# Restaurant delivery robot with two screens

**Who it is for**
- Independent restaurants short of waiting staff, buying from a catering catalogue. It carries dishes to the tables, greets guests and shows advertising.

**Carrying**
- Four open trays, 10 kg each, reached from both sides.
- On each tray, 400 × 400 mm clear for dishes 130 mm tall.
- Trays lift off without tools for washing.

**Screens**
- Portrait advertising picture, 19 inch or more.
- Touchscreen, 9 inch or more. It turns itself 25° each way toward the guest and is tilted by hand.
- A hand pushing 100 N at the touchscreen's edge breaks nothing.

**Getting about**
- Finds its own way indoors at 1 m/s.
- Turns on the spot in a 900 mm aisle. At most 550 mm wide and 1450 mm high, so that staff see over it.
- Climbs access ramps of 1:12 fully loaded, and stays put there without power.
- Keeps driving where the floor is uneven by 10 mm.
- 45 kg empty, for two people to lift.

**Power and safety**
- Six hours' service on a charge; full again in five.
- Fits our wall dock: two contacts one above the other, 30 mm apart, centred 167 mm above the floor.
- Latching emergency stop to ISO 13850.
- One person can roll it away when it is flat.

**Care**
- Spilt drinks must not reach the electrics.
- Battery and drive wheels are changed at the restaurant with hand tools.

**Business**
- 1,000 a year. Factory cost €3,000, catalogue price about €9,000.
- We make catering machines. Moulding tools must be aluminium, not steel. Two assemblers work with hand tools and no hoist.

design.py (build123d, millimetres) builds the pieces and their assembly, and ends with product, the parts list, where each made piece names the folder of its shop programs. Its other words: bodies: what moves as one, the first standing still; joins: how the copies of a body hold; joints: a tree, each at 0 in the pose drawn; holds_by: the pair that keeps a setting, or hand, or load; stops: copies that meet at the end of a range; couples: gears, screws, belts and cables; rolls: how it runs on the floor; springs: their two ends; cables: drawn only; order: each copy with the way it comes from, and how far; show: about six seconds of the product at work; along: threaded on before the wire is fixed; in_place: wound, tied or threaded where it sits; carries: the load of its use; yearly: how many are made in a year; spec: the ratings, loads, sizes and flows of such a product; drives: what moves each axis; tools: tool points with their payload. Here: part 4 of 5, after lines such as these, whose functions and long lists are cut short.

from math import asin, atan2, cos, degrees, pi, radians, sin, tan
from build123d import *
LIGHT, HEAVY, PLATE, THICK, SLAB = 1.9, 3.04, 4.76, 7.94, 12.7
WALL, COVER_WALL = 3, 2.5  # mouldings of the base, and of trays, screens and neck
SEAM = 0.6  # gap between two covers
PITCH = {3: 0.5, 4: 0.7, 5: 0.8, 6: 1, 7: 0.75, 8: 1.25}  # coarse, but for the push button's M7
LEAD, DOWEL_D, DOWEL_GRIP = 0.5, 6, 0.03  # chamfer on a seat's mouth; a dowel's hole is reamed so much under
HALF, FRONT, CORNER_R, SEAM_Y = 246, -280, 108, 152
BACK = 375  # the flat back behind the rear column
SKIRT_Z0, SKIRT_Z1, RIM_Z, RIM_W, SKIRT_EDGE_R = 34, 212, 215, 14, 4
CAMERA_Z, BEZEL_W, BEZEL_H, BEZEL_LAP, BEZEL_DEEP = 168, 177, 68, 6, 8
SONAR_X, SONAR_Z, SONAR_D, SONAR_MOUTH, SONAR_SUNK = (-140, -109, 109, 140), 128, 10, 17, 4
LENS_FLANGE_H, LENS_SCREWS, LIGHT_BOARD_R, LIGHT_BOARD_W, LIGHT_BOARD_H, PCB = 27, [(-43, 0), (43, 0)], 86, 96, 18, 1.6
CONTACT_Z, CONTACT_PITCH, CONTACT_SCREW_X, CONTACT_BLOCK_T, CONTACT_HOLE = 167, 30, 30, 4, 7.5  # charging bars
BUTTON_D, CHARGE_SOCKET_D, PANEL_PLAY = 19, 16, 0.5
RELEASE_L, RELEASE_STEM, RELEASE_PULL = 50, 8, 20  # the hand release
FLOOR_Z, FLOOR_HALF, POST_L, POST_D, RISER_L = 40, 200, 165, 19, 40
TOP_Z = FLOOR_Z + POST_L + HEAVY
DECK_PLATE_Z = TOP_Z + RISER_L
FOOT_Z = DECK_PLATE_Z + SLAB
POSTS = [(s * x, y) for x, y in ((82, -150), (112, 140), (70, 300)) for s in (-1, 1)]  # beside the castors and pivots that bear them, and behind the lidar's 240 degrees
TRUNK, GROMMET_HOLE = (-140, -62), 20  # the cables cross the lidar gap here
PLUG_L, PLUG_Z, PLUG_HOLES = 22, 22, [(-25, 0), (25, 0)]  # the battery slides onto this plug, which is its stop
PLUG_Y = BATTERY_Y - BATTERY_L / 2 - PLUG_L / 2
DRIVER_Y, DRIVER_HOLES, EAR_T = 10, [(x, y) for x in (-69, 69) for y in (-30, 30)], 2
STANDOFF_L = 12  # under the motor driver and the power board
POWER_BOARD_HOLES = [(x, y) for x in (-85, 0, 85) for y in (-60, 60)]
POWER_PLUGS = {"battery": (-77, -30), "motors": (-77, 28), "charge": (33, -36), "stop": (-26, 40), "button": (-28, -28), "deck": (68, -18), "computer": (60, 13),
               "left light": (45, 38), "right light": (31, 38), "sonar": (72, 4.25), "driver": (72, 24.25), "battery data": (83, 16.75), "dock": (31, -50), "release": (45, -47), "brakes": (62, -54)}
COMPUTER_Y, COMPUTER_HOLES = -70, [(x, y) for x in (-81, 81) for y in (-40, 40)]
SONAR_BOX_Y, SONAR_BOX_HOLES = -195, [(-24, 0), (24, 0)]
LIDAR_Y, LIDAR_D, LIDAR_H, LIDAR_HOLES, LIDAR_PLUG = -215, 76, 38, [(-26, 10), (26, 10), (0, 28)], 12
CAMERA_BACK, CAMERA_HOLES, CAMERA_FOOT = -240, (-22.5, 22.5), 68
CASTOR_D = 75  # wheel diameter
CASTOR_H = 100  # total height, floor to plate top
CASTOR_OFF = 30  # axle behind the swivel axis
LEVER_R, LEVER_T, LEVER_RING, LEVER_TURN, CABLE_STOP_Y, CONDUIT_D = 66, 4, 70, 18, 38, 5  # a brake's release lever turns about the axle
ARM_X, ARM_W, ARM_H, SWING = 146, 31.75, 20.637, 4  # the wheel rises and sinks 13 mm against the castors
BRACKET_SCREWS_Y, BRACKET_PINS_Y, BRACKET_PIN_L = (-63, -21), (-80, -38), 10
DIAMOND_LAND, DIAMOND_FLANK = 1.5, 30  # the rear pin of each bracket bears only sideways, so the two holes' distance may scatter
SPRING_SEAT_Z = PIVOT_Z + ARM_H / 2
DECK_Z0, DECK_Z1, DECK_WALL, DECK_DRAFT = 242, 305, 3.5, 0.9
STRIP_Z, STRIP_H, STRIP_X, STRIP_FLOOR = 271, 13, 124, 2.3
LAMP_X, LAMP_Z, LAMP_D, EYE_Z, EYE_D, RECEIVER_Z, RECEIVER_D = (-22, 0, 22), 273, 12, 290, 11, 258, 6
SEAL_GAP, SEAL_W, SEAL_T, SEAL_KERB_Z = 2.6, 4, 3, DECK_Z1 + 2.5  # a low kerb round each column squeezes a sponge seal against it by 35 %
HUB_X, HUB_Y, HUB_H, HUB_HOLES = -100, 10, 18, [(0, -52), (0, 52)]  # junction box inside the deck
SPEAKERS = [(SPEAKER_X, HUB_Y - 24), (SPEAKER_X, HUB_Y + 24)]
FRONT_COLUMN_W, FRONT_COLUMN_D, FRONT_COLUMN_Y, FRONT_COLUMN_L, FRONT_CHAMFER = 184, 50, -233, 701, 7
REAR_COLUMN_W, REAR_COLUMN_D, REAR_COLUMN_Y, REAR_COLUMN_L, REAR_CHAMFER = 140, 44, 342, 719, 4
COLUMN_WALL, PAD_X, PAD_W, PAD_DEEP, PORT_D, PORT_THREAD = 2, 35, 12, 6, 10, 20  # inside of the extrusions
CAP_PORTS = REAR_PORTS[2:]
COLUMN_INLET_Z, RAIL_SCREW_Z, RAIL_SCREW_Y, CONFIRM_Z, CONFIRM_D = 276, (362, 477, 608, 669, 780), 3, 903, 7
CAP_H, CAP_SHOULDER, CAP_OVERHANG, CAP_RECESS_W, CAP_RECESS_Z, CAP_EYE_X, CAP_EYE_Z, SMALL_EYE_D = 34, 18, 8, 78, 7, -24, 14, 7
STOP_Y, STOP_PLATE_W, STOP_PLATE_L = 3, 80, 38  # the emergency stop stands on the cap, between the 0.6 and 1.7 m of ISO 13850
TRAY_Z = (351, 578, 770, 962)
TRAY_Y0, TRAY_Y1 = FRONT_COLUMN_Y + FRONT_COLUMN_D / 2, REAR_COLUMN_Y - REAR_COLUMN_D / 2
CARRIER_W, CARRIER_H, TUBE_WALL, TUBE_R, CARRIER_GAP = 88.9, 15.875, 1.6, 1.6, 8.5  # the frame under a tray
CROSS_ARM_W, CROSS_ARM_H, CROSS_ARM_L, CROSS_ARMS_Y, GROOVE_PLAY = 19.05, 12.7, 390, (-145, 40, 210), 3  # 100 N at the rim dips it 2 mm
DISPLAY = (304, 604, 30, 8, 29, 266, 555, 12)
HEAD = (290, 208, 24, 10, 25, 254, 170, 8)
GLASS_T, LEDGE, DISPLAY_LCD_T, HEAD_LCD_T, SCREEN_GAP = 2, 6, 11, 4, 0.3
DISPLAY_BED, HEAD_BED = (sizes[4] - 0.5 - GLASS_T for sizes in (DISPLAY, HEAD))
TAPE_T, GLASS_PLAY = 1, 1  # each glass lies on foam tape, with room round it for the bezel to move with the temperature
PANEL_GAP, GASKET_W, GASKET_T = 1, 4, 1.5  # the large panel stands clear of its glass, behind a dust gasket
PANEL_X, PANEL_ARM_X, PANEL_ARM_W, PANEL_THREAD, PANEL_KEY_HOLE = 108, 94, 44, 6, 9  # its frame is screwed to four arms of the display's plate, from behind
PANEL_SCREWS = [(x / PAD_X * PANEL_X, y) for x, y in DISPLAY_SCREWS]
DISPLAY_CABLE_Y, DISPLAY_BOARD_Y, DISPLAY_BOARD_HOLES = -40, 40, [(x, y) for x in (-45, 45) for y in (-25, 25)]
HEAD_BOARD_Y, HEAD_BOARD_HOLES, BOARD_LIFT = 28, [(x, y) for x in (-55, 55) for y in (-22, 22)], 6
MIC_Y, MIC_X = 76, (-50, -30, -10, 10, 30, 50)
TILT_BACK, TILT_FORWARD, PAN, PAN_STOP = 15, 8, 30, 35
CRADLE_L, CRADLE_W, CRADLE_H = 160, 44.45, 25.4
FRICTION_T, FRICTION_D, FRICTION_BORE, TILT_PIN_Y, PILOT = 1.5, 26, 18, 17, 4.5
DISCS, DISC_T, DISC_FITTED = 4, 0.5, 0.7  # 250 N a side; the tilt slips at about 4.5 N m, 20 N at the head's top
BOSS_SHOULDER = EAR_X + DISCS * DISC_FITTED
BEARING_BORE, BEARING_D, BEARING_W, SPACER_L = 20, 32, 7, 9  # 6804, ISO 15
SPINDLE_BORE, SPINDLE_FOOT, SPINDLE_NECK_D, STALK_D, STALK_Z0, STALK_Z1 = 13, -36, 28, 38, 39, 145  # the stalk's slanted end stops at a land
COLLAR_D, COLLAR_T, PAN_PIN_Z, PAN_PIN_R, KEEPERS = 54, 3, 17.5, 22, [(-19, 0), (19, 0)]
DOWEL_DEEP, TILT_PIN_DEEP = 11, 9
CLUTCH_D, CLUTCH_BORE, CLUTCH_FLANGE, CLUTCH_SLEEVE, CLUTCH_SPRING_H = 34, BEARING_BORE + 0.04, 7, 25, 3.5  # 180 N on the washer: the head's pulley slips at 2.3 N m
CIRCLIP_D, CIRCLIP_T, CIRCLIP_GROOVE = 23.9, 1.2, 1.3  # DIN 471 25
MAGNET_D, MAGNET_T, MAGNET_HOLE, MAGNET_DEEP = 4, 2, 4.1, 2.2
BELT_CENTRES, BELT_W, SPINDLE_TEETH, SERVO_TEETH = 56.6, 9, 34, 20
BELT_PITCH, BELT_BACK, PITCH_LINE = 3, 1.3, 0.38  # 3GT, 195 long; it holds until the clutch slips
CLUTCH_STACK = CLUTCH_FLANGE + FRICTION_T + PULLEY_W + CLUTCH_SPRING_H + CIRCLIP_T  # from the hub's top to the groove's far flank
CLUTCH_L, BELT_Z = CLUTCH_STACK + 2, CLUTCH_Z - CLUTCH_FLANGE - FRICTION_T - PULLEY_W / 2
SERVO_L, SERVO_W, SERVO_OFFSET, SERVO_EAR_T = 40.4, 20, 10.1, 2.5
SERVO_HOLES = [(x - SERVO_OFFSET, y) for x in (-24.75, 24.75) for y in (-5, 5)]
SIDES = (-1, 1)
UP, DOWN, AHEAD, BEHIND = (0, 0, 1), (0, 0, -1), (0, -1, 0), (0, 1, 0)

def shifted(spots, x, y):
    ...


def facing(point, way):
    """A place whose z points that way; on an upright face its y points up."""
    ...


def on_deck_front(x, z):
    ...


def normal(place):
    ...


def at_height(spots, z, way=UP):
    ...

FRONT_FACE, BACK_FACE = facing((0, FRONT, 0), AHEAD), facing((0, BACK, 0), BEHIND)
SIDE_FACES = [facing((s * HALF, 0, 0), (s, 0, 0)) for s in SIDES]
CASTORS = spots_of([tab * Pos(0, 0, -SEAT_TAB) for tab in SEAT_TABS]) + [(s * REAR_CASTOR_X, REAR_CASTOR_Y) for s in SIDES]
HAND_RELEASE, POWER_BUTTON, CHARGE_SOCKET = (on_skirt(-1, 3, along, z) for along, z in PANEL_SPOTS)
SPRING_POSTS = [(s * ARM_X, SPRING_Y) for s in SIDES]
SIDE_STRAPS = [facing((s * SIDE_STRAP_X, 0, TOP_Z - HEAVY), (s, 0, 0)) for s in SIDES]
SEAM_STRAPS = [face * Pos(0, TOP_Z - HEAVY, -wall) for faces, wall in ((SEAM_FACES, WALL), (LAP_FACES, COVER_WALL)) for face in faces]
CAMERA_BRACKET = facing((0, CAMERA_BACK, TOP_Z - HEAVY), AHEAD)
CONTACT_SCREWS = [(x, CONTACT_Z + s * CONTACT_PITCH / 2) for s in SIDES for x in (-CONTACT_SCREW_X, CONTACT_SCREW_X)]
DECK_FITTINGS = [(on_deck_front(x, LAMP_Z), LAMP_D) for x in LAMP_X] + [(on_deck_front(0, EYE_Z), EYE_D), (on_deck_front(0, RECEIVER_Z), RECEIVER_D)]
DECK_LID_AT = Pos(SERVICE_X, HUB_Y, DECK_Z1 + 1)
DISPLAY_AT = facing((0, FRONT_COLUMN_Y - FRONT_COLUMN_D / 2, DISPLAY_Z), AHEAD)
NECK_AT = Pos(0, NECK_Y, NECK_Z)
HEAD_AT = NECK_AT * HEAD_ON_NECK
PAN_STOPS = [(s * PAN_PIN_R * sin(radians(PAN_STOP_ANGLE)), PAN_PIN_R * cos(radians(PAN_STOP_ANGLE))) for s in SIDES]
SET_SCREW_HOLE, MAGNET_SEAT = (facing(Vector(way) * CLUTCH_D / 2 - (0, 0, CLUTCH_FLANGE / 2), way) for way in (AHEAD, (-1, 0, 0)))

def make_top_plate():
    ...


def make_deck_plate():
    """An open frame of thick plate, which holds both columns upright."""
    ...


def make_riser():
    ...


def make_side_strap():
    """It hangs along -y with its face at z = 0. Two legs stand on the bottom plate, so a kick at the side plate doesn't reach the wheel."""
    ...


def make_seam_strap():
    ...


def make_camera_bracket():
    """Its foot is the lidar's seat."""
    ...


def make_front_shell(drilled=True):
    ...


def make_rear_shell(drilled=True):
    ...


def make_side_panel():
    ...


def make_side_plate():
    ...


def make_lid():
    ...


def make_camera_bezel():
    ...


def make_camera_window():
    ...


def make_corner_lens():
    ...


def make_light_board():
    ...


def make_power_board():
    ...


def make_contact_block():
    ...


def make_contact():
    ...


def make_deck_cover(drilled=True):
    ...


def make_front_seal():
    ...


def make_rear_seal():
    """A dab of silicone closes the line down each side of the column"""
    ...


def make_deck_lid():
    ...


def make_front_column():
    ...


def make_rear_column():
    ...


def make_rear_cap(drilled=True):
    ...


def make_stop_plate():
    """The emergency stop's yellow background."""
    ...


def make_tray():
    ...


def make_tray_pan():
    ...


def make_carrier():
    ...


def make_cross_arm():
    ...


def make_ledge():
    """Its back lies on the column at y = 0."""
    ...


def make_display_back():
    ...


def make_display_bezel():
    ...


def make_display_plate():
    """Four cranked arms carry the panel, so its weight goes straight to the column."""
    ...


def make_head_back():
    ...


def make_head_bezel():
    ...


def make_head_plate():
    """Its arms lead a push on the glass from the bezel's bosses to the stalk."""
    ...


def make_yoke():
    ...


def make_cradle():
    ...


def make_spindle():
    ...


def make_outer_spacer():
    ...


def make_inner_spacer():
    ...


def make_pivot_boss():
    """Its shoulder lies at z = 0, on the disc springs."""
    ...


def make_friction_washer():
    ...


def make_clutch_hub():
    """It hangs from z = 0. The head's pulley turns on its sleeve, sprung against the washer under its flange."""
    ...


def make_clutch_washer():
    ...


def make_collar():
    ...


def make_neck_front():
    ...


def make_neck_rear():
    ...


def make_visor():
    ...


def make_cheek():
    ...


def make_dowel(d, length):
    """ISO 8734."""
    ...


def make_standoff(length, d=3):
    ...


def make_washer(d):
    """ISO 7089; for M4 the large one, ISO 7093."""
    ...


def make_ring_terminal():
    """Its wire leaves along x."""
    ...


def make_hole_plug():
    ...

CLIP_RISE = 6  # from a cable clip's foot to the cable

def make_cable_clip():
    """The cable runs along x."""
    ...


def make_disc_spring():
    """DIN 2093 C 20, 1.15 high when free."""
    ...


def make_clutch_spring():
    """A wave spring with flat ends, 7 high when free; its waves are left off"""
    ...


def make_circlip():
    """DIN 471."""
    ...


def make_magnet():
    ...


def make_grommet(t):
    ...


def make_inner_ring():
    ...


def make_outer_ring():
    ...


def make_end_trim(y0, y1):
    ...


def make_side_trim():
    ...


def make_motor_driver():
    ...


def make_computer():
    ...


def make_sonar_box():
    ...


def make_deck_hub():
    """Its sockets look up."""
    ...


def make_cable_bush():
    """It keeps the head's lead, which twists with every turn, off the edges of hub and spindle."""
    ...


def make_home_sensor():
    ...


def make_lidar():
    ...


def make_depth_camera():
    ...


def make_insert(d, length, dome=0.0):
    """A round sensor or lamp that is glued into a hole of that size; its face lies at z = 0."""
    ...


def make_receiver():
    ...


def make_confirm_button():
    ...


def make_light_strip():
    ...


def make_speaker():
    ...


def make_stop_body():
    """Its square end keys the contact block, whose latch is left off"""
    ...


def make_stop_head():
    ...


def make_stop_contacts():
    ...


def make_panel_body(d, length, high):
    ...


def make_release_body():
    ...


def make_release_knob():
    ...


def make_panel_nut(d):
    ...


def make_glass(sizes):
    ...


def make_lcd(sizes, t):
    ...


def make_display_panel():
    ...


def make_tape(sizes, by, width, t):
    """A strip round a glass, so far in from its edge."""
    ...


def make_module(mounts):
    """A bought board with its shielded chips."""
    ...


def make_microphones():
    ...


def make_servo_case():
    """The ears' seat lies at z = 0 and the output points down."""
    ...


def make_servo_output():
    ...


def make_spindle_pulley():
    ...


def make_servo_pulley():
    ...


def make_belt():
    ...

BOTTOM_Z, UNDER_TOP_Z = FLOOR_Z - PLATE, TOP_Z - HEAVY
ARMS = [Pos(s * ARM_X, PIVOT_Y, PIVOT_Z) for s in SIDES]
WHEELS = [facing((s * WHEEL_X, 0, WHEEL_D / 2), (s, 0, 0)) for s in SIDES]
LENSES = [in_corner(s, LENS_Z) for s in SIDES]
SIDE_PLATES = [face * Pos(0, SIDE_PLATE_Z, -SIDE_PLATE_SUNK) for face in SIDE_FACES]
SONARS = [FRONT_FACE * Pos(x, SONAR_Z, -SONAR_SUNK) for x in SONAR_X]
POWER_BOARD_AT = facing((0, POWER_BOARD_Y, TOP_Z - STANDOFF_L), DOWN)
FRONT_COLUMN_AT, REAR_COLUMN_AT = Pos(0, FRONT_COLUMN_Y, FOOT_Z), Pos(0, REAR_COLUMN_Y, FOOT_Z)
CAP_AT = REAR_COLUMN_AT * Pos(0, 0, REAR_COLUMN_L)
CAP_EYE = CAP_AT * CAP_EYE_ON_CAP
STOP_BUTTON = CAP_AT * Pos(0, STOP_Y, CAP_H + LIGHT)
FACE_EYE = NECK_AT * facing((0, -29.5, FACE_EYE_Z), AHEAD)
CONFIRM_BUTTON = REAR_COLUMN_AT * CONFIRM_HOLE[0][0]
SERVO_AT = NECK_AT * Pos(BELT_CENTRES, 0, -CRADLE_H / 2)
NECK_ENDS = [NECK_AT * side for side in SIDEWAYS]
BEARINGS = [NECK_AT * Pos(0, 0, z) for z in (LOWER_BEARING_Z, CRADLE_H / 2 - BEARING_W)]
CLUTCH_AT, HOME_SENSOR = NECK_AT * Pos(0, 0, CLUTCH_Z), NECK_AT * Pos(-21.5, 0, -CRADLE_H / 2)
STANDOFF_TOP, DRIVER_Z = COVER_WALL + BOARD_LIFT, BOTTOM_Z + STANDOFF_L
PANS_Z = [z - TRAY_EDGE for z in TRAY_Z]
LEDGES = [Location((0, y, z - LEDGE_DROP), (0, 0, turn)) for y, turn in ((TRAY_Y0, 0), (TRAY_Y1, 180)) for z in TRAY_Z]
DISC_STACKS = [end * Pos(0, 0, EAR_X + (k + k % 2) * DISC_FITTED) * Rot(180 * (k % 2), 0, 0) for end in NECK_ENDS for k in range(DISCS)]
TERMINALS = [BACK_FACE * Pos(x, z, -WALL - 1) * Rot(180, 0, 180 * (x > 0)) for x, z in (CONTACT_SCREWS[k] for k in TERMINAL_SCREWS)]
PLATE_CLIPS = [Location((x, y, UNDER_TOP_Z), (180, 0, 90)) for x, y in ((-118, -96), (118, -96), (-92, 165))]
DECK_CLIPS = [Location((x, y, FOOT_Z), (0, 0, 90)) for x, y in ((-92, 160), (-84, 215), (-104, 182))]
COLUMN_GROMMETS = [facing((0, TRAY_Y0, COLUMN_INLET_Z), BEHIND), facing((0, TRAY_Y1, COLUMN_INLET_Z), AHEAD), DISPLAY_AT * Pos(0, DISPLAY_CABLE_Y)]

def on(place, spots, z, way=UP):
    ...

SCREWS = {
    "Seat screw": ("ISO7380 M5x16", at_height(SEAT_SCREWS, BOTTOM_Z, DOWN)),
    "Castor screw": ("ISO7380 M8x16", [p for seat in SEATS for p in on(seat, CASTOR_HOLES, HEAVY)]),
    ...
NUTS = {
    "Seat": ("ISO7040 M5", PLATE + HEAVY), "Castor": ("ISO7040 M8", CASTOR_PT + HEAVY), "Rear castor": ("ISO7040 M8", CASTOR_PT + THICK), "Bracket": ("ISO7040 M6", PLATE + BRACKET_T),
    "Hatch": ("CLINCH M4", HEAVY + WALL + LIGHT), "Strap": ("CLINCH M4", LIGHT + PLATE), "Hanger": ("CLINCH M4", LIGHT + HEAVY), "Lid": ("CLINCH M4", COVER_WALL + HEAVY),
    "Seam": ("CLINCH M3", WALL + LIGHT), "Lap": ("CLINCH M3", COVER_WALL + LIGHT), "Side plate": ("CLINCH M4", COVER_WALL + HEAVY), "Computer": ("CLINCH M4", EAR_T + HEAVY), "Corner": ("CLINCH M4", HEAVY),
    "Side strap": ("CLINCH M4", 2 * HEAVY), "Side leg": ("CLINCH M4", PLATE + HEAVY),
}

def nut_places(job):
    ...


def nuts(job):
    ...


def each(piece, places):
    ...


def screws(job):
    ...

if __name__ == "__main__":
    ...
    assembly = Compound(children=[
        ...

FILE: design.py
        Pos(0, DRIVER_Y, DRIVER_Z) * make_motor_driver(),  # Motor driver-1
        *each(make_standoff(STANDOFF_L), on(POWER_BOARD_AT, POWER_BOARD_HOLES, -STANDOFF_L)),  # Long standoff
        POWER_BOARD_AT * make_power_board(),  # Power board-1
        Pos(0, SONAR_BOX_Y, FLOOR_Z) * make_sonar_box(),  # Sonar box-1
        Pos(0, 0, TOP_Z) * make_top_plate(),  # Top plate-1
        *each(make_side_strap(), SIDE_STRAPS),  # Side strap
        *each(make_seam_strap(), SEAM_STRAPS),  # Seam strap
        CAMERA_BRACKET * make_camera_bracket(),  # Camera bracket-1
        facing((0, CAMERA_BACK, CAMERA_Z), AHEAD) * make_depth_camera(),  # Depth camera-1
        Pos(0, LIDAR_Y, UNDER_TOP_Z) * make_lidar(),  # Lidar-1
        facing((0, COMPUTER_Y, UNDER_TOP_Z), DOWN) * make_computer(),  # Computer-1
        Pos(*TRUNK, TOP_Z) * make_grommet(HEAVY),  # Grommet-1
        *each(make_cable_clip(), PLATE_CLIPS + DECK_CLIPS),  # Cable clip
        make_front_shell(),  # Front shell-1
        FRONT_FACE * Pos(0, CAMERA_Z) * make_camera_bezel(),  # Camera bezel-1
        FRONT_FACE * Pos(0, CAMERA_Z, -BEZEL_DEEP) * make_camera_window(),  # Camera window-1
        *each(make_insert(SONAR_D, 12), SONARS),  # Sonar
        *each(make_corner_lens(), LENSES),  # Corner lens
        *each(make_light_board(), [lens * Pos(0, 0, LIGHT_BOARD_R - PCB) for lens in LENSES]),  # Light board
        Pos(0, 0, SKIRT_Z0) * make_end_trim(FRONT - 1, -SEAM_Y - SEAM / 2),  # Front trim-1
        make_rear_shell(),  # Rear shell-1
        Pos(0, 0, SKIRT_Z0) * make_end_trim(SEAM_Y + SEAM / 2, BACK + 1),  # Rear trim-1
        BACK_FACE * Pos(0, CONTACT_Z) * make_contact_block(),  # Contact block-1
        *each(make_contact(), [BACK_FACE * Pos(0, CONTACT_Z + s * CONTACT_PITCH / 2, CONTACT_BLOCK_T) for s in SIDES]),  # Contact
        *each(make_standoff(10, 4), on(BACK_FACE, CONTACT_SCREWS, CONTACT_BLOCK_T + HEAVY, DOWN)),  # Contact standoff
        *each(make_washer(4), on(BACK_FACE, CONTACT_SCREWS, -WALL, DOWN)),  # Contact washer
        *each(make_ring_terminal(), TERMINALS),  # Ring terminal
        STOP_BUTTON * make_stop_body(),  # Stop body-1
        STOP_BUTTON * make_stop_head(),  # Stop head-1
        STOP_BUTTON * Pos(0, 0, -COVER_WALL - LIGHT) * make_panel_nut(22),  # Stop nut-1
        STOP_BUTTON * Pos(0, 0, -14) * make_stop_contacts(),  # Stop contacts-1
        POWER_BUTTON * make_panel_body(BUTTON_D, 30, 2),  # Power button-1
        POWER_BUTTON * Pos(0, 0, -WALL) * make_panel_nut(BUTTON_D),  # Power button nut-1
        HAND_RELEASE * make_release_body(),  # Release body-1
        HAND_RELEASE * make_release_knob(),  # Release knob-1
        HAND_RELEASE * Pos(0, 0, -WALL) * make_panel_nut(BUTTON_D),  # Release nut-1
        CHARGE_SOCKET * make_panel_body(CHARGE_SOCKET_D, 16, 5),  # Charge socket-1
        CHARGE_SOCKET * Pos(0, 0, -WALL) * make_panel_nut(CHARGE_SOCKET_D),  # Charge socket nut-1
        *each(make_side_panel(), [Rot(0, 0, 180), Rot(0, 0, 0)]),  # Side panel
        *each(make_side_trim(), [face * Pos(0, 0, 0.4) for face in SIDE_FACES]),  # Side trim
        *each(make_side_plate(), SIDE_PLATES),  # Side plate
        make_lid(),  # Lid-1
        *each(make_riser(), at_height(POSTS, TOP_Z)),  # Riser
        Pos(0, 0, DECK_PLATE_Z) * make_deck_plate(),  # Deck plate-1
        FRONT_COLUMN_AT * Pos(0, 0, FRONT_COLUMN_L + PLATE) * make_grommet(PLATE),  # Plate grommet-1
        *each(make_speaker(), at_height(SPEAKERS, FOOT_Z + 1, DOWN)),  # Speaker
        Pos(HUB_X, HUB_Y, FOOT_Z) * make_deck_hub(),  # Deck hub-1
        make_deck_cover(),  # Deck cover-1
        Pos(0, FRONT_COLUMN_Y, SEAL_KERB_Z - SEAL_T) * make_front_seal(),  # Front seal-1
        Pos(0, REAR_COLUMN_Y, SEAL_KERB_Z - SEAL_T) * make_rear_seal(),  # Rear seal-1
        DECK_LID_AT * make_deck_lid(),  # Deck lid-1
        *each(make_hole_plug(), at_height(POSTS, DECK_Z1 + 1)),  # Hole plug
        *each(make_light_strip(), [Location((0, 0, 2 * STRIP_Z), (0, 180, 0)), Location()]),  # Light strip
        *each(make_insert(LAMP_D, 12, 1), [place for place, _ in DECK_FITTINGS[:3]]),  # Deck lamp
        on_deck_front(0, EYE_Z) * make_insert(EYE_D, 12),  # Deck camera-1
        on_deck_front(0, RECEIVER_Z) * make_receiver(),  # Receiver-1
        FRONT_COLUMN_AT * make_front_column(),  # Front column-1
        REAR_COLUMN_AT * make_rear_column(),  # Rear column-1
        *each(make_grommet(COLUMN_WALL), COLUMN_GROMMETS),  # Column grommet
        CONFIRM_BUTTON * make_confirm_button(),  # Confirm button-1
        CAP_AT * make_rear_cap(),  # Rear cap-1
        *each(make_washer(6), on(CAP_AT, CAP_PORTS, COVER_WALL)),  # Cap washer

        CAP_EYE * make_insert(SMALL_EYE_D, 7),  # Tray sensor-1
        CAP_AT * Pos(0, STOP_Y, CAP_H) * make_stop_plate(),  # Stop plate-1
        *each(make_ledge(), LEDGES),  # Ledge
        *each(make_carrier(), [Pos(0, 0, z - CARRIER_H) for z in PANS_Z]),  # Carrier
        *each(make_cross_arm(), [Pos(0, y, z) for z in PANS_Z for y in CROSS_ARMS_Y]),  # Cross arm
        *each(make_tray_pan(), [Pos(0, 0, z) for z in PANS_Z]),  # Tray pan
        *each(make_tray(), [Pos(0, 0, z) for z in TRAY_Z]),  # Tray
        DISPLAY_AT * make_display_back(),  # Display back-1
        DISPLAY_AT * Pos(0, 0, COVER_WALL) * make_display_plate(),  # Display plate-1
        *each(make_standoff(BOARD_LIFT), on(DISPLAY_AT, shifted(DISPLAY_BOARD_HOLES, 0, DISPLAY_BOARD_Y), COVER_WALL)),  # Display standoff
        DISPLAY_AT * Pos(0, DISPLAY_BOARD_Y, STANDOFF_TOP) * make_module(DISPLAY_BOARD_HOLES),  # Display driver-1
        DISPLAY_AT * make_display_bezel(),  # Display bezel-1
        DISPLAY_AT * Pos(0, 0, DISPLAY_BED) * make_glass(DISPLAY),  # Display glass-1
        DISPLAY_AT * Pos(0, 0, DISPLAY_BED - TAPE_T) * make_tape(DISPLAY, 0, LEDGE, TAPE_T),  # Display tape-1
        DISPLAY_AT * Pos(0, 0, DISPLAY_BED - PANEL_GAP) * make_display_panel(),  # Display panel-1
        DISPLAY_AT * Pos(0, 0, DISPLAY_BED - PANEL_GAP) * make_tape(DISPLAY, LEDGE + 1, GASKET_W, GASKET_T),  # Panel gasket-1
        NECK_AT * make_yoke(),  # Yoke-1
        NECK_AT * make_neck_front(),  # Neck front-1
        NECK_AT * make_neck_rear(),  # Neck rear-1
        NECK_AT * make_visor(),  # Visor-1
        FACE_EYE * make_insert(SMALL_EYE_D, 7),  # Face camera-1
        *each(make_cheek(), [end * Pos(0, 0, FRONT_COLUMN_W / 2) for end in NECK_ENDS]),  # Cheek
        NECK_AT * make_cradle(),  # Cradle-1
        *each(make_friction_washer(), [end * Pos(0, 0, CRADLE_L / 2) for end in NECK_ENDS]),  # Friction washer
        *each(make_disc_spring(), DISC_STACKS),  # Disc spring
        *each(make_pivot_boss(), [end * Pos(0, 0, BOSS_SHOULDER) for end in NECK_ENDS]),  # Pivot boss
        NECK_ENDS[1] * Pos(TILT_PIN_Y, 0, CRADLE_L / 2 - TILT_PIN_DEEP) * make_dowel(DOWEL_D, 16),  # Tilt pin-1
        *each(make_dowel(DOWEL_D, 20), on(NECK_AT, PAN_STOPS, CRADLE_H / 2 - DOWEL_DEEP)),  # Pan stop
        *each(make_outer_ring(), BEARINGS),  # Outer ring
        *each(make_inner_ring(), BEARINGS),  # Inner ring
        BEARINGS[0] * Pos(0, 0, BEARING_W) * make_outer_spacer(),  # Outer spacer-1
        *each(make_inner_spacer(), [BEARINGS[0] * Pos(0, 0, z) for z in (BEARING_W, -SPACER_L)]),  # Inner spacer
        SERVO_AT * make_servo_case(),  # Servo case-1
        SERVO_AT * make_servo_output(),  # Servo output-1
        *each(make_washer(3), on(SERVO_AT, SERVO_HOLES, -SERVO_EAR_T, DOWN)),  # Servo washer
        NECK_AT * Pos(BELT_CENTRES, 0, BELT_Z) * make_servo_pulley(),  # Servo pulley-1
        CLUTCH_AT * make_clutch_hub(),  # Clutch hub-1
        CLUTCH_AT * Pos(0, 0, -CLUTCH_FLANGE - FRICTION_T) * make_clutch_washer(),  # Clutch washer-1
        NECK_AT * Pos(0, 0, BELT_Z) * make_spindle_pulley(),  # Spindle pulley-1
        CLUTCH_AT * Pos(0, 0, CIRCLIP_T - CLUTCH_STACK) * make_clutch_spring(),  # Clutch spring-1
        CLUTCH_AT * Pos(0, 0, -CLUTCH_STACK) * make_circlip(),  # Circlip-1
        CLUTCH_AT * Pos(0, 0, -CLUTCH_L) * make_cable_bush(),  # Cable bush-1
        CLUTCH_AT * MAGNET_SEAT * Pos(0, 0, -MAGNET_DEEP) * make_magnet(),  # Magnet-1
        HOME_SENSOR * make_home_sensor(),  # Home sensor-1
        NECK_AT * Pos(0, 0, BELT_Z) * make_belt(),  # Belt-1
        NECK_AT * make_spindle(),  # Spindle-1
        NECK_AT * facing((0, SPINDLE_BORE / 2 + 0.5, PAN_PIN_Z), BEHIND) * make_dowel(DOWEL_D, 16),  # Pan pin-1
        NECK_AT * Pos(0, 0, STALK_Z0 - COLLAR_T) * make_collar(),  # Collar-1
        HEAD_AT * make_head_back(),  # Head back-1
        HEAD_AT * Pos(0, 0, COVER_WALL) * make_head_plate(),  # Head plate-1
        *each(make_standoff(BOARD_LIFT), on(HEAD_AT, shifted(HEAD_BOARD_HOLES, 0, HEAD_BOARD_Y), COVER_WALL)),  # Head standoff
        HEAD_AT * Pos(0, HEAD_BOARD_Y, STANDOFF_TOP) * make_module(HEAD_BOARD_HOLES),  # Head computer-1
        HEAD_AT * Pos(0, MIC_Y, COVER_WALL) * make_microphones(),  # Microphones-1
        HEAD_AT * make_head_bezel(),  # Head bezel-1
        HEAD_AT * Pos(0, 0, HEAD_BED) * make_glass(HEAD),  # Touch glass-1
        HEAD_AT * Pos(0, 0, HEAD_BED - TAPE_T) * make_tape(HEAD, 0, LEDGE, TAPE_T),  # Head tape-1
        HEAD_AT * Pos(0, 0, HEAD_BED) * make_lcd(HEAD, HEAD_LCD_T),  # Head panel-1
        *screws("Seat screw"),  # Seat screw
        *screws("Castor screw"),  # Castor screw
        *screws("Rear castor screw"),  # Rear castor screw
        *screws("Tail screw"),  # Tail screw
        *screws("Bracket screw"),  # Bracket screw
        *screws("Post screw"),  # Post screw
        *screws("Rod screw"),  # Rod screw
        *screws("Axle screw"),  # Axle screw
        *screws("Hatch screw"),  # Hatch screw
        *screws("Plug screw"),  # Plug screw
        *screws("Strap screw"),  # Strap screw
        *screws("Driver screw"),  # Driver screw
        *screws("Power board screw"),  # Power board screw
        *screws("Sonar box screw"),  # Sonar box screw
        *screws("Hanger screw"),  # Hanger screw
        *screws("Side strap screw"),  # Side strap screw
        *screws("Side leg screw"),  # Side leg screw
        *screws("Camera screw"),  # Camera screw
        *screws("Lidar screw"),  # Lidar screw
        *screws("Computer screw"),  # Computer screw
        *screws("Light board screw"),  # Light board screw
        *screws("Corner screw"),  # Corner screw
        *screws("Seam screw"),  # Seam screw
        *screws("Lap screw"),  # Lap screw
        *screws("Contact screw"),  # Contact screw
        *screws("Side plate screw"),  # Side plate screw
        *screws("Lid screw"),  # Lid screw
        *screws("Column screw"),  # Column screw
        *screws("Speaker screw"),  # Speaker screw
        *screws("Hub screw"),  # Hub screw
        *screws("Riser screw"),  # Riser screw
        *screws("Deck screw"),  # Deck screw
        *screws("Deck lid screw"),  # Deck lid screw
        *screws("Rail screw"),  # Rail screw
        *screws("Cap screw"),  # Cap screw
        *screws("Ledge screw"),  # Ledge screw
        *screws("Carrier screw"),  # Carrier screw
        *screws("Pan screw"),  # Pan screw
        *screws("Display mount screw"),  # Display mount screw
        *screws("Panel screw"),  # Panel screw
        *screws("Display board screw"),  # Display board screw
        *screws("Display case screw"),  # Display case screw
        *screws("Yoke screw"),  # Yoke screw
        *screws("Neck screw"),  # Neck screw
        *screws("Cover screw"),  # Cover screw
        *screws("Cheek screw"),  # Cheek screw
        *screws("Pivot screw"),  # Pivot screw
        *screws("Keeper screw"),  # Keeper screw
        *screws("Servo screw"),  # Servo screw
        *screws("Pulley screw"),  # Pulley screw
        *screws("Set screw"),  # Set screw
        *screws("Stalk screw"),  # Stalk screw
        *screws("Head board screw"),  # Head board screw
        *screws("Head case screw"),  # Head case screw
        *nuts("Seat"),  # Seat nut
        *nuts("Castor"),  # Castor nut
        *nuts("Rear castor"),  # Rear castor nut
        *nuts("Bracket"),  # Bracket nut
        *nuts("Hatch"),  # Hatch nut
        *nuts("Strap"),  # Strap nut
        *nuts("Hanger"),  # Hanger nut
        *nuts("Side strap"),  # Side strap nut
        *nuts("Side leg"),  # Side leg nut
        *nuts("Lid"),  # Lid nut
        *nuts("Seam"),  # Seam nut
        *nuts("Lap"),  # Lap nut
        *nuts("Side plate"),  # Side plate nut
        *nuts("Computer"),  # Computer nut
        *nuts("Corner"),  # Corner nut
    ])


def named(piece, *numbers):
    """Copies by number; all of them for a screw or nut without numbers."""
    return [f"{piece}-{n}" for n in numbers or range(1, len(SCREWS[piece.replace(" nut", " screw")][1]) + 1)]


def share(n, count):
    """The numbers of the nth lot of so many copies."""
    return range(count * (n - 1) + 1, count * n + 1)


def made(name, material, finish, **more):
    return {name: {"folder": name.lower().replace(" ", "_"), "material": material, "finish": finish, **more}}


def bought(name, what, finish, material, grams, **more):
    return {name: {"bought": what, "finish": finish, "material": material, "grams": grams, **more}}


def tapped(spots, d, z0, z1):
    return [{"male": False, "d": d, "pitch": PITCH[d], "from": [x, y, z0], "to": [x, y, z1]} for x, y in spots]


def barrel(d, male, z0, z1, pitch=1):
    return [{"male": male, "d": d, "pitch": pitch, "from": [0, 0, z0], "to": [0, 0, z1]}]


def put(*copies, way=UP, travel=60):
    return {"put": [c for item in copies for c in ([item] if isinstance(item, str) else item)], "from": [round(v, 6) for v in way], "travel": travel}


def drive(job, *numbers):
    """Steps that put a job's screws in, each along its own axis."""
    name, places = SCREWS[job]
    steps = {}
    for n in numbers or range(1, len(places) + 1):
        steps.setdefault(tuple(round(v, 6) + 0 for v in normal(places[n - 1])), []).append(f"{job}-{n}")
    return [put(copies, way=way, travel=float(name.split("x")[-1]) + 4) for way, copies in steps.items()]


def fit_nuts(job, *numbers):
    places = nut_places(job)
    steps = {}
    for n in numbers or range(1, len(places) + 1):
        steps.setdefault(tuple(round(v, 6) + 0 for v in normal(places[n - 1])), []).append(f"{job} nut-{n}")
    return [put(copies, way=way, travel=14) for way, copies in steps.items()]


def group(name, steps, way=UP, travel=60):
    return [{"group": name, "steps": steps}, put("@" + name, way=way, travel=travel)]


def spot(place, x=0, y=0, z=0):
    return tuple((place * Pos(x, y, z)).position)


def plug(name, reach=10):
    return spot(POWER_BOARD_AT, *POWER_PLUGS[name], PCB + reach)


def from_board(name):
    """A lead hangs straight down from its plug, so that nothing runs along it to the board."""
    return plug(name), plug(name, 32)


def from_hub(x, y):
    return [(x + HUB_X, y + HUB_Y, FOOT_Z + HUB_H + z) for z in (-4, 6)]


def clipped(clip, way=1, aside=0):
    """A cable's two points in a clip, toward +y or -y."""
    return sorted((spot(clip, x, aside, CLIP_RISE) for x in (-5, 5)), key=lambda p: way * p[1])


def cable(d, *points, finish="black rubber"):
    """Through points on the frame, or (body, point)."""
    return {"d": d, "finish": finish, "through": [[p[0], list(p[1])] if isinstance(p[0], str) else ["frame", list(p)] for p in points]}


BLACK, TEAL, GLOW = "#232325 plastic", "#2a7684 plastic", "#8fdcff plastic"
COATED, ANODISED = "#1f1f21 paint", "#1f1f21 anodised aluminium"
STEEL, STRONG_STEEL, ALU_SHEET, ALU_BAR = "mild steel S235", "structural steel S355", "aluminium 5052-H32", "aluminium 6061-T6"
HUB_MOTOR = "brushless hub motor 24 V 200 W, 170 mm solid tyre, Hall sensors, 1024-line encoder and spring-applied brake of 8 N m, 24 V 10 W, with a release lever for a cable"
CASTOR = "swivel castor, top plate 77 x 67, 75 x 25 polyurethane, 75 kg"
SERVO = "bus servo 12 V, metal gears 345:1, 12-bit magnetic encoder, 2.9 N m"
STOP = "latching emergency stop with round red cap of 30 mm, for a 22 mm panel hole, sealed to IP65, two opening contacts 6 A"
BUTTON, SOCKET = "panel push button 19 mm, latching, 5 A", "charging socket GX16, 3 poles, 7 A"
RELEASE = "locking pull control for a 19 mm panel hole, 20 stroke, with two Bowden cables and a closing contact; it stays pulled until the button in its knob is pressed"
TAPE = "double-sided acrylic foam tape 6 x 1, black, cut from the roll to"
EDGE_TRIM = "rubber edge profile 4 x 4, self-adhesive, cut from the roll to"
GROMMET = "push-in cable grommet with a tapered lip, bore 15, for a hole of 20 in a wall of"
DOWEL = "hardened dowel pin 6 m6 x {}, steel, ISO 8734"
HANDS = ("right", "left")
OUT = [(s, 0, 0) for s in SIDES]
IN = OUT[::-1]
HEAD_OUT = tuple(normal(HEAD_AT))
HEAD_IN = tuple(-normal(HEAD_AT))

product = {
    "name": "Restaurant delivery robot with screen",
    "yearly": 1000,
    "pieces": {
        **made("Bottom plate", ALU_SHEET, COATED), **made("Top plate", ALU_SHEET, "aluminium"), **made("Deck plate", ALU_SHEET, COATED),
        **made("Post", ALU_BAR, "aluminium"), **made("Spring post", ALU_BAR, "aluminium"), **made("Riser", ALU_BAR, ANODISED), **made("Stay", ALU_BAR, "aluminium"),
        **made("Castor seat", STRONG_STEEL, "zinc steel"), **made("Pivot bracket", ALU_BAR, "aluminium"), **made("Pivot pin", "stainless steel 303", "stainless steel"),
        **made("Swing arm", ALU_BAR, "aluminium"), **made("Arm tail", ALU_SHEET, "aluminium"), **made("Axle cap", STRONG_STEEL, "zinc steel"), **made("Stop sleeve", ALU_BAR, "aluminium"),
        **made("Spring", "spring steel", "blackened steel"), **made("Stop ring", "rubber NR", "black rubber"),
        **made("Battery strap", ALU_SHEET, "aluminium"), **made("Battery pad", "foam", "black foam"),
        **made("Side strap", ALU_SHEET, COATED), **made("Seam strap", STEEL, "zinc steel"), **made("Camera bracket", ALU_SHEET, "aluminium"),
        **made("Power board", "FR4", "green"), **made("Light board", "FR4", "white"),
        **made("Front shell", "ABS", TEAL), **made("Rear shell", "ABS", TEAL), **made("Side panel", "ABS", TEAL),
        **made("Side plate", "ABS", BLACK), **made("Lid", "ABS", BLACK), **made("Camera bezel", "ABS", BLACK),
        **made("Camera window", "acrylic", "#141416 plastic"), **made("Corner lens", "PC", GLOW),
        **made("Contact block", "acetal (POM)", BLACK), **made("Contact", "brass C260", "nickel"),
        **made("Deck cover", "ABS", BLACK), **made("Deck lid", "ABS", BLACK), **made("Rear cap", "ABS", BLACK), **made("Stop plate", ALU_SHEET, "#f2c200 paint"),
        **made("Front seal", "foam", "black foam"), **made("Rear seal", "foam", "black foam"),
        **made("Front column", "aluminium 6063-T6", COATED), **made("Rear column", "aluminium 6063-T6", COATED),
        **made("Ledge", ALU_BAR, COATED), **made("Carrier", ALU_BAR, COATED), **made("Cross arm", ALU_BAR, COATED), **made("Tray pan", "ABS", BLACK), **made("Tray", "ABS", BLACK),
        **made("Display back", "ABS", BLACK), **made("Display bezel", "ABS", BLACK), **made("Display plate", ALU_SHEET, "aluminium"),
        **made("Head back", "PC-ABS", BLACK), **made("Head bezel", "PC-ABS", BLACK), **made("Head plate", ALU_SHEET, "aluminium"),
        **made("Yoke", STEEL, "zinc steel"), **made("Cradle", ALU_BAR, "aluminium"), **made("Spindle", ALU_BAR, ANODISED),
        **made("Outer spacer", ALU_BAR, "aluminium"), **made("Inner spacer", ALU_BAR, "aluminium"), **made("Pivot boss", ALU_BAR, ANODISED),
        **made("Friction washer", "rubber NBR", "black rubber"), **made("Collar", "rubber EPDM", "black rubber"),
        **made("Clutch hub", ALU_BAR, "aluminium"), **made("Clutch washer", "rubber NBR", "black rubber"),
        **made("Neck front", "ABS", BLACK), **made("Neck rear", "ABS", BLACK), **made("Visor", "PC", BLACK), **made("Cheek", "ABS", BLACK),
        **made("Battery hatch", ALU_SHEET, COATED),
        **bought("Hub stator", HUB_MOTOR, "steel", "steel", 2000), **bought("Brake lever", HUB_MOTOR, "zinc steel", "zinc steel", 50),
        **bought("Hub rotor", HUB_MOTOR, COATED, "aluminium", 1050), **bought("Tyre", HUB_MOTOR, "black rubber", "rubber", 500),
        **bought("Castor plate", CASTOR, "zinc steel", "zinc steel", 153), **bought("Castor fork", CASTOR, "zinc steel", "zinc steel", 194), **bought("Castor wheel", CASTOR, "#2c2c2e rubber", "rubber", 87),
        **bought("Bush", "flanged plain bush 10 x 12 x 10, flange 18, plastic", "grey plastic", "acetal", 0.7),
        **bought("Battery", "slide-in lithium battery pack in a hard case, 25.9 V 15 Ah, with thermistor and a protection board that reports on CAN", "blue plastic", "ABS", 2500),
        **bought("Battery plug", "floating blind-mate battery connector, 2 poles of 40 A and 2 for signals", BLACK, "PA6-GF30", 60, threads=tapped(PLUG_HOLES, 4, 0, 8)),
        **bought("Motor driver", "two-channel hub motor servo driver 24 V, 15 A a channel, CAN, with quick-stop and inhibit inputs and a brake output", COATED, "aluminium", 430),
        **bought("Computer", "fanless navigation computer 12 V 15 W with Wi-Fi and inertial unit", "aluminium", "aluminium", 620),
        **bought("Sonar box", "four-channel ultrasonic ranging controller 5 V, RS485", BLACK, "ABS", 40, threads=tapped(SONAR_BOX_HOLES, 3, 0, 8)),
        **bought("Deck hub", "USB hub and I/O box 12 V with LED outputs and 2 x 3 W amplifier", BLACK, "ABS", 110),
        **bought("Lidar", "360 degree lidar 30 m, 5 V 2 W", "#111113 plastic", "PC", 190, threads=tapped(LIDAR_HOLES, 3, 0, 8)),
        **bought("Depth camera", "stereo depth camera 90 x 25 x 25, USB 5 V", "aluminium", "aluminium", 75, threads=tapped([(x, 0) for x in CAMERA_HOLES], 3, 0, 6)),
        **bought("Sonar", "ultrasonic transducer 10 mm, 40 kHz, in rubber sleeve", "#303032 plastic", "rubber", 2),
        **bought("Deck lamp", "indicator lamp 12 mm, white LED 12 V", "white plastic", "PC", 3),
        **bought("Deck camera", "miniature camera 11 mm, USB 5 V", "#0c0c0e plastic", "PC", 3),
        **bought("Face camera", "miniature camera 7 mm, USB 5 V", "#0c0c0e plastic", "PC", 1),
        **bought("Tray sensor", "infrared proximity sensor 7 mm, 5 V", "#0c0c0e plastic", "PC", 1),
        **bought("Receiver", "infrared receiver with panel window, 5 V", "#111113 plastic", "PC", 2),
        **bought("Confirm button", "miniature push button 7 mm, red, momentary, 1 A", "#c8201e plastic", "PA6", 2, threads=barrel(CONFIRM_D, True, -8, 0, PITCH[CONFIRM_D])),
        **bought("Light strip", "flexible LED strip 12 V 3 W in opal silicone, 12 mm, self-adhesive, 0.7 m", GLOW, "silicone", 35, flexible=True),
        **bought("Speaker", "voice speaker 3 W, 4 ohm, in a square frame of 40 mm", "blackened steel", "zinc steel", 44),
        **bought("Stop body", STOP, BLACK, "PA6", 14, threads=barrel(22, True, -13, -0.5)), **bought("Stop head", STOP, "#c8201e plastic", "PA6", 9),
        **bought("Stop nut", STOP, "grey plastic", "PA6", 4, threads=barrel(22, False, -4, 0)), **bought("Stop contacts", STOP, "grey plastic", "PA6", 28),
        **bought("Power button", BUTTON, "stainless steel", "stainless steel", 18, threads=barrel(BUTTON_D, True, -14, -0.5)),
        **bought("Power button nut", BUTTON, "stainless steel", "stainless steel", 3, threads=barrel(BUTTON_D, False, -4, 0)),
        **bought("Release body", RELEASE, "nickel", "zinc", 60, threads=barrel(BUTTON_D, True, -14, -0.5)), **bought("Release knob", RELEASE, BLACK, "PA6", 20),
        **bought("Release nut", RELEASE, "nickel", "zinc", 3, threads=barrel(BUTTON_D, False, -4, 0)),
        **bought("Charge socket", SOCKET, "nickel", "zinc", 10, threads=barrel(CHARGE_SOCKET_D, True, -10, -0.5)),
        **bought("Charge socket nut", SOCKET, "nickel", "zinc", 3, threads=barrel(CHARGE_SOCKET_D, False, -4, 0)),
        **bought("Front trim", f"{EDGE_TRIM} 650", "black rubber", "rubber", 12), **bought("Rear trim", f"{EDGE_TRIM} 720", "black rubber", "rubber", 13), **bought("Side trim", f"{EDGE_TRIM} 320", "black rubber", "rubber", 6),
        **bought("Grommet", f"{GROMMET} 3 mm", "black rubber", "rubber", 2, flexible=True),
        **bought("Plate grommet", f"{GROMMET} 5 mm", "black rubber", "rubber", 2, flexible=True),
        **bought("Column grommet", f"{GROMMET} 2 mm", "black rubber", "rubber", 2, flexible=True),
        **bought("Cable bush", "push-in nylon cable bush, bore 12, for a hole of 20", "black plastic", "PA6", 1.5),
        **bought("Cable clip", "self-adhesive cable clip 16 x 16, for a bundle of 7 mm", "black plastic", "PA6", 0.7),
        **bought("Hole plug", "hole plug 16 mm, flat head 20, panel 0.8 to 3.2", "black plastic", "PA6", 0.95, flexible=True),
        **bought("Ring terminal", "insulated ring terminal for an M4 screw and a wire of 2.5 mm2", "tin", "copper", 0.8),
        **bought("Contact washer", "large or penny washer ISO7093 M4, 12 x 1, zinc steel", "zinc steel", "mild steel", 0.77),
        **bought("Display glass", "toughened cover glass 266 x 555 x 2", "#0b0b0d plastic", "glass", 735),
        **bought("Display panel", "bar-type LCD panel 252 x 541 x 11, picture 21.5 inch, with LED backlight, 12 V 18 W, and four M4 holes in its frame's back", "zinc steel", "glass and steel", 1700,
                 threads=tapped(PANEL_SCREWS, 4, -DISPLAY_LCD_T, PANEL_THREAD - DISPLAY_LCD_T)),
        **bought("Display tape", f"{TAPE} 1600", "black foam", "foam", 7), **bought("Head tape", f"{TAPE} 820", "black foam", "foam", 3.5),
        **bought("Panel gasket", "polyurethane foam strip 4 x 1.5, adhesive on one side, cut from the roll to 1570", "black foam", "foam", 2),
        **bought("Display driver", "Android media player board 12 V 3 W with flash memory, LVDS and backlight outputs, USB network, and wafer sockets 3.5 high", "green", "FR4", 45),
        **bought("Touch glass", "capacitive touch glass 254 x 170 x 2", "#08080a plastic", "glass", 215),
        **bought("Head panel", "LCD panel 240 x 156 x 4, picture 10.1 inch, 3 W", "zinc steel", "glass and steel", 190),
        **bought("Head computer", "Android single-board computer 12 V 8 W with Wi-Fi", "green", "FR4", 60),
        **bought("Microphones", "six-microphone array board 5 V on foam tape", "green", "FR4", 8),
        **bought("Servo case", SERVO, BLACK, "PA6-GF30", 60), **bought("Servo output", SERVO, "steel", "steel", 2, threads=tapped([(0, 0)], 3, -16.3, -11)),
        **bought("Servo pulley", f"timing pulley 3GT, {SERVO_TEETH} teeth, {BELT_W} mm belt, 25-tooth servo spline", "aluminium", "aluminium", 7),
        **bought("Spindle pulley", f"timing pulley 3GT, {SPINDLE_TEETH} teeth, {BELT_W} mm belt, without hub, bored to 25", "aluminium", "aluminium", 8),
        **bought("Clutch spring", "crest-to-crest wave spring with flat ends, for a shaft of 25, 33 outside, 7 free, 180 N at 3.5", "steel", "spring steel", 4),
        **bought("Circlip", "retaining ring for a shaft of 25, 1.2 thick, DIN 471", "blackened steel", "spring steel", 1.84, flexible=True),
        **bought("Magnet", "neodymium disc magnet 4 x 2, nickel plated", "nickel", "steel", 0.19),
        **bought("Home sensor", "Hall switch 5 V in a flat case with lead", BLACK, "PA6", 2),
        **bought("Belt", f"timing belt 3GT, {BELT_PITCH} mm pitch, {BELT_W} wide, endless, 195 long, 65 teeth", "black rubber", "rubber", 4, flexible=True),
        **bought("Disc spring", "conical spring washer, 20 outside, 10.2 inside, 0.5 thick, 1.15 free, 250 N as fitted", "phosphated, dark grey", "spring steel 51CrV4", 0.91),
        "Outer ring": {"bought": "BEARING 6804"}, "Inner ring": {"bought": "BEARING 6804"}, "E-clip": {"bought": "DIN6799 8"},
        **bought("Tilt pin", DOWEL.format(16), "steel", "hardened steel", 3.5), **bought("Pan pin", DOWEL.format(16), "steel", "hardened steel", 3.5), **bought("Pan stop", DOWEL.format(20), "steel", "hardened steel", 4.4),
        **bought("Bracket pin", DOWEL.format(BRACKET_PIN_L), "steel", "hardened steel", 2.2),
        **bought("Diamond pin", f"hardened diamond locating pin 6 m6 x {BRACKET_PIN_L}, without a shoulder, lands {DIAMOND_LAND} wide", "steel", "hardened steel", 1.7),
        "Cap washer": {"bought": "ISO7089 M6"}, "Servo washer": {"bought": "ISO7089 M3"}, "Contact standoff": {"bought": "STANDOFF M4x10"},
        **{f"{job} nut": {"bought": name} for job, (name, _) in NUTS.items()},
        **{f"{job} standoff": {"bought": f"STANDOFF M3x{length}"} for job, length in (("Long", STANDOFF_L), ("Driver", STANDOFF_L), ("Display", BOARD_LIFT), ("Head", BOARD_LIFT))},
        **{job: {"bought": name, "finish": "blackened steel"} for job, (name, _) in SCREWS.items()},
    },
    "bodies": {
        "frame": ["Bottom plate-1"],
        **{f"{hand} arm": [f"Swing arm-{n}", f"Arm tail-{n}", f"Hub stator-{n}", f"Axle cap-{n}", f"Castor plate-{n + 2}", *[c for piece in ("Bush", "Axle screw", "Tail screw") for c in named(piece, *share(n, 2))],
                           *named("Rear castor screw", *share(n, 4)), *named("Rear castor nut", *share(n, 4))] for n, hand in enumerate(HANDS, 1)},
        **{f"{hand} wheel": [f"Hub rotor-{n}", f"Tyre-{n}"] for n, hand in enumerate(HANDS, 1)},
        **{f"{hand} brake lever": [f"Brake lever-{n}"] for n, hand in enumerate(HANDS, 1)},
        **{f"castor fork {n}": [f"Castor fork-{n}"] for n in range(1, 5)},
        **{f"castor wheel {n}": [f"Castor wheel-{n}"] for n in range(1, 5)},
        "cradle": ["Cradle-1", "Tilt pin-1", "Outer spacer-1", "Servo case-1", "Belt-1", "Home sensor-1", *named("Keeper screw"), *named("Servo screw"), *named("Pivot screw"),
                   *named("Disc spring", *range(1, 2 * DISCS + 1)), *named("Servo washer", 1, 2, 3, 4), *[c for piece in ("Pivot boss", "Friction washer", "Pan stop", "Outer ring") for c in named(piece, 1, 2)]],
        "servo shaft": ["Servo output-1", "Servo pulley-1", "Pulley screw-1"],
        "head": ["Spindle-1", "Pan pin-1", "Collar-1", "Clutch hub-1", "Clutch washer-1", "Spindle pulley-1", "Clutch spring-1", "Circlip-1", "Cable bush-1", "Magnet-1", "Set screw-1",
                 "Head back-1", "Head plate-1", "Head computer-1", "Microphones-1", "Head bezel-1", "Head tape-1", "Touch glass-1", "Head panel-1",
                 *named("Inner ring", 1, 2), *named("Inner spacer", 1, 2), *named("Head standoff", 1, 2, 3, 4), *named("Stalk screw"), *named("Head board screw"), *named("Head case screw")],
        "stop button": ["Stop head-1"],
        "release knob": ["Release knob-1"],
    },
    "joins": [
        # Clinch nuts and standoffs key into the sheet as they are pressed in
        *[[c, plate, "press"] for job, plate in (("Hatch", "Battery strap-1"), ("Strap", "Bottom plate-1"), ("Hanger", "Top plate-1"), ("Lid", "Top plate-1"), ("Computer", "Top plate-1"),
                                                   ("Side strap", "Top plate-1"))
          for c in named(f"{job} nut")],
        *[[c, f"{piece}-{k // count + first}", "press"] for job, piece, count, first in (("Corner", "Castor seat", 1, 1), ("Seam", "Seam strap", 2, 1), ("Lap", "Seam strap", 2, 5), ("Side plate", "Side strap", 2, 1),
                                                                                      ("Side leg", "Side strap", 2, 1))
          for k, c in enumerate(named(f"{job} nut"))],
        *[[f"Contact standoff-{n}", f"Contact-{(n + 1) // 2}", "press"] for n in range(1, 5)],
        *[[c, "Top plate-1", "press"] for c in named("Long standoff", *range(1, 7))],
        *[[c, "Bottom plate-1", "press"] for c in named("Driver standoff", 1, 2, 3, 4) + named("Bracket pin", 1, 2) + named("Diamond pin", 1, 2)],
        *[[f"{screen} standoff-{n}", f"{screen} plate-1", "press"] for screen in ("Display", "Head") for n in range(1, 5)],
        *[[f"Bush-{n}", f"Swing arm-{(n + 1) // 2}", "press"] for n in range(1, 5)],
        *[[f"Stop ring-{n}", f"Spring post-{2 - n % 2}", "press"] for n in range(1, 5)],
        ["Battery pad-1", "Battery hatch-1", "glue"],
        *[[f"Cable clip-{n}", piece, "glue"] for n, piece in enumerate(["Top plate-1"] * len(PLATE_CLIPS) + ["Deck plate-1"] * len(DECK_CLIPS), 1)],
        *[[c, "Deck cover-1", "snap"] for c in named("Hole plug", *range(1, 7))],
        ["Camera bezel-1", "Front shell-1", "glue"], ["Camera window-1", "Camera bezel-1", "glue"],
        *[[c, "Front shell-1", "glue"] for c in named("Sonar", 1, 2, 3, 4) + named("Corner lens", 1, 2) + ["Front trim-1"]],
        ["Rear trim-1", "Rear shell-1", "glue"], *[[f"Side trim-{n}", f"Side panel-{n}", "glue"] for n in (1, 2)],
        *[[c, "Deck cover-1", "glue"] for c in named("Light strip", 1, 2) + named("Deck lamp", 1, 2, 3) + ["Deck camera-1", "Receiver-1", "Front seal-1", "Rear seal-1"]],
        ["Tray sensor-1", "Rear cap-1", "glue"], ["Stop plate-1", "Rear cap-1", "glue"],
        *[[c, f"Carrier-{n}", "weld"] for n in range(1, 5) for c in named("Cross arm", *share(n, 3))],
        *[[f"Tray-{n}", f"Tray pan-{n}", "rests"] for n in range(1, 5)],
        ["Display tape-1", "Display bezel-1", "glue"], ["Display glass-1", "Display tape-1", "glue"], ["Panel gasket-1", "Display panel-1", "glue"],
        ["Head tape-1", "Head bezel-1", "glue"], ["Touch glass-1", "Head tape-1", "glue"], ["Head panel-1", "Touch glass-1", "glue"], ["Microphones-1", "Head back-1", "glue"],
        ["Visor-1", "Neck front-1", "glue"], ["Face camera-1", "Neck front-1", "glue"],
        *[[c, "Cradle-1", "press"] for c in ["Tilt pin-1", *named("Pan stop", 1, 2)]],
        *[[c, "Cradle-1", "glue"] for c in ["Home sensor-1", *named("Friction washer", 1, 2)]], ["Magnet-1", "Clutch hub-1", "glue"],
        ["Pan pin-1", "Spindle-1", "press"], ["Collar-1", "Spindle-1", "press"], ["Cable bush-1", "Clutch hub-1", "press"],
        ["Servo pulley-1", "Servo output-1", "press"],  # a 25-tooth spline under a screw
    ],

    "joints": [
        *[{"name": f"{hand} suspension", "type": "hinge", "on": "frame", "moves": f"{hand} arm", "at": spot(arm), "axis": [1, 0, 0], "range": [-SWING, SWING]} for hand, arm in zip(HANDS, ARMS)],
        *[{"name": f"{hand} wheel", "type": "hinge", "on": f"{hand} arm", "moves": f"{hand} wheel", "at": spot(wheel), "axis": [1, 0, 0]} for hand, wheel in zip(HANDS, WHEELS)],
        *[{"name": f"castor swivel {n}", "type": "hinge", "on": body, "moves": f"castor fork {n}", "at": [x, y, CASTOR_H], "axis": UP}
          for n, ((x, y), body) in enumerate(zip(CASTORS, ["frame", "frame", *[f"{hand} arm" for hand in HANDS]]), 1)],
        *[{"name": f"castor wheel {n}", "type": "hinge", "on": f"castor fork {n}", "moves": f"castor wheel {n}", "at": [x, y - CASTOR_OFF, CASTOR_D / 2], "axis": [1, 0, 0]} for n, (x, y) in enumerate(CASTORS, 1)],
        {"name": "tilt", "type": "hinge", "on": "frame", "moves": "cradle", "at": spot(NECK_AT), "axis": [1, 0, 0], "range": [-TILT_BACK, TILT_FORWARD], "holds_by": ["Friction washer-2", "Yoke-1"]},
        {"name": "pan", "type": "hinge", "on": "cradle", "moves": "head", "at": spot(NECK_AT), "axis": UP, "range": [-PAN, PAN]},
        {"name": "servo", "type": "hinge", "on": "cradle", "moves": "servo shaft", "at": spot(SERVO_AT), "axis": UP},
        {"name": "emergency stop", "type": "slide", "on": "frame", "moves": "stop button", "at": spot(STOP_BUTTON), "axis": tuple(-normal(STOP_BUTTON)), "range": [0, 4], "holds_by": ["Stop head-1", "Stop body-1"]},
        {"name": "brake release", "type": "slide", "on": "frame", "moves": "release knob", "at": spot(HAND_RELEASE), "axis": tuple(normal(HAND_RELEASE)), "range": [0, RELEASE_PULL],
         "holds_by": ["Release knob-1", "Release body-1"]},
        *[{"name": f"{hand} brake lever", "type": "hinge", "on": f"{hand} arm", "moves": f"{hand} brake lever", "at": spot(wheel), "axis": [-1, 0, 0], "range": [0, LEVER_TURN]} for hand, wheel in zip(HANDS, WHEELS)],
    ],
    "stops": [
        *[{"joint": f"{hand} suspension", "at": s * SWING, "between": [f"Swing arm-{n}", f"Stop ring-{n + 1 - s}"]} for n, hand in enumerate(HANDS, 1) for s in SIDES],
        *[{"joint": "tilt", "at": at, "between": ["Tilt pin-1", "Yoke-1"]} for at in (-TILT_BACK, TILT_FORWARD)],
    ],
    "couples": [{"follows": "servo", "drive": "pan", "between": ["Servo pulley-1", "Spindle pulley-1"], "belt": "Belt-1"},
                *[{"follows": f"{hand} brake lever", "drive": "brake release", "ratio": LEVER_TURN / RELEASE_PULL, "cable": True} for hand in HANDS]],
    "springs": [{"copy": f"Spring-{n}", "from": [f"{hand} arm", [x, y, SPRING_SEAT_Z]], "to": ["frame", [x, y, UNDER_TOP_Z]]} for n, (hand, (x, y)) in enumerate(zip(HANDS, SPRING_POSTS), 1)],
    "rolls": {"along": AHEAD, "wheels": [[f"{hand} wheel", f"Tyre-{n}"] for n, hand in enumerate(HANDS, 1)] + [[f"castor wheel {n}", f"Castor wheel-{n}"] for n in range(1, 5)]},
    "drives": [
        *[{"joint": f"{hand} wheel", "by": [f"Hub stator-{n}", f"Hub rotor-{n}"], "rated": 4, "peak": 10, "speed": 674, "brake": True} for n, hand in enumerate(HANDS, 1)],
        {"joint": "pan", "by": ["Servo case-1", "Servo output-1"], "rated": 1, "peak": 2, "speed": 60},  # the servo's current limit is set under the clutch's slip
    ],
    "tools": [{"on": f"Tray-{n}", "at": [0, (TRAY_Y0 + TRAY_Y1) / 2, z], "payload_kg": 10} for n, z in enumerate(TRAY_Z, 1)],
    "carries": [{"on": [f"Tray-{n}"], "newtons": 100} for n in range(1, 5)],
    # Supply rails
    #   25.9 V: the pack (protection board, 30 A) feeds the power board through its main fuse, and reports charge, current and temperature on CAN. Drawing it out isolates the robot.
    #     Socket and dock bars charge it, 5 A, each through a 7.5 A fuse and a diode of its own, so each stays dead while the other is in use: 3.2 h with screens and lights dimmed out
    #     (20 W), 4.1 h with them on. The charger's plug bridges the socket's third pole, which inhibits the driver. The power button and all behind it have a 5 A fuse.
    #     No two sockets of the power board take the same plug, but for the two corner lights', which are alike.
    #   25.9 V motor rail, 20 A peak: relay K1. From behind the stop's first contact 10 ohms fill the driver's capacitors before it closes.
    #   12 V base, 5 A: converter on the power board, behind the power button: computer 1.3 A at most, corner lights 0.1 A.
    #   12 V deck, 5 A: a second converter; through the deck hub at most display 1.8 A, head 0.9 A, lights 0.5 A.
    #   12 V servo, 0.5 A and 2 A peak: from the deck's converter through relay K2, in a third core of the deck's lead.
    #   5 V, 0.5 A: converter on the power board for the ultrasonic box. Lidar, cameras and microphones are fed by their USB hosts.
    # Emergency stop, category 1: its second contact starts the driver's quick stop, 0.7 s from full speed. The first drops K2 at once and K1 a second later, when its capacitor has run down.
    #   The driver then has no supply, and the spring brakes close, as they do when the robot is off or its pack cuts out: 2 x 8 N m hold the loaded robot with a factor of 2.4 on the
    #   5 degrees that it climbs, and of 1.5 on 8. The driver's output opens them (0.8 A, then held at 40 % of the voltage). A bus voltage that stays up after a stop tells the computer of a welded K1.
    # Hand release: a pull of about 55 N on the knob opens both brakes through their cables, with or without a pack, and it stays pulled. Its contact inhibits the driver meanwhile.
    # The pack's 388 Wh allow 65 W for six hours. The mean draw in service is 57 W, which leaves a tenth for the way to the dock: computer and sensors 12, display at indoor brightness 13,
    #   head 6, lights 3 and small loads 2, all at 90 %; relays, driver and brakes 5; the wheels 30 for 40 % of the time.
    # Each hub motor's phases, Hall sensors and encoder reach its channel of the driver in one lead through the axle. The driver takes CAN from the computer through the power board.
    #   Its ramp is 1.4 m/s2 at most, the quick stop's, and 0.5 in service; the peak torque is for sills and slopes.
    # The servo with its encoder, the head's home sensor, the speakers, deck lights and small sensors hang on the deck hub; the head computer reaches it through the hollow spindle.
    # The display's player keeps the advertisements in its own memory, and takes new ones over USB from the hub.
    # Each lead is drawn as one cable with all its cores; its plugs, and the couplings that free the wheels, belt, head and face camera, are left off
    "cables": [
        cable(7, *from_board("battery"), (-62, 90, 115), (-30, 84, 78), (-17, 92, 64), (-15, PLUG_Y - PLUG_L / 2, FLOOR_Z + PLUG_Z), finish="red rubber"),
        cable(3, *from_board("battery data"), (62, 70, 115), (28, 86, 76), (16, 96, 63), (15, PLUG_Y - PLUG_L / 2, FLOOR_Z + PLUG_Z)),
        cable(7, *from_board("motors"), (-78, 58, 120), (-68, 88, 84), (-52, 82, 65), (-45, DRIVER_Y + 48, DRIVER_Z + 16), finish="orange rubber"),
        cable(4, *from_board("driver"), (72, 60, 115), (58, 80, 78), (44, 74, 64), (40, DRIVER_Y + 48, DRIVER_Z + 16)),
        *[cable(6, (f"{hand} arm", (s * 130, 0, 85)), (f"{hand} arm", (s * 120, 0, 85)), (s * 103, 12, 86), (s * 89, 16, 73), (s * 75, 11, DRIVER_Z + 18), (s * 62, DRIVER_Y, DRIVER_Z + 18)) for s, hand in zip(SIDES, HANDS)],
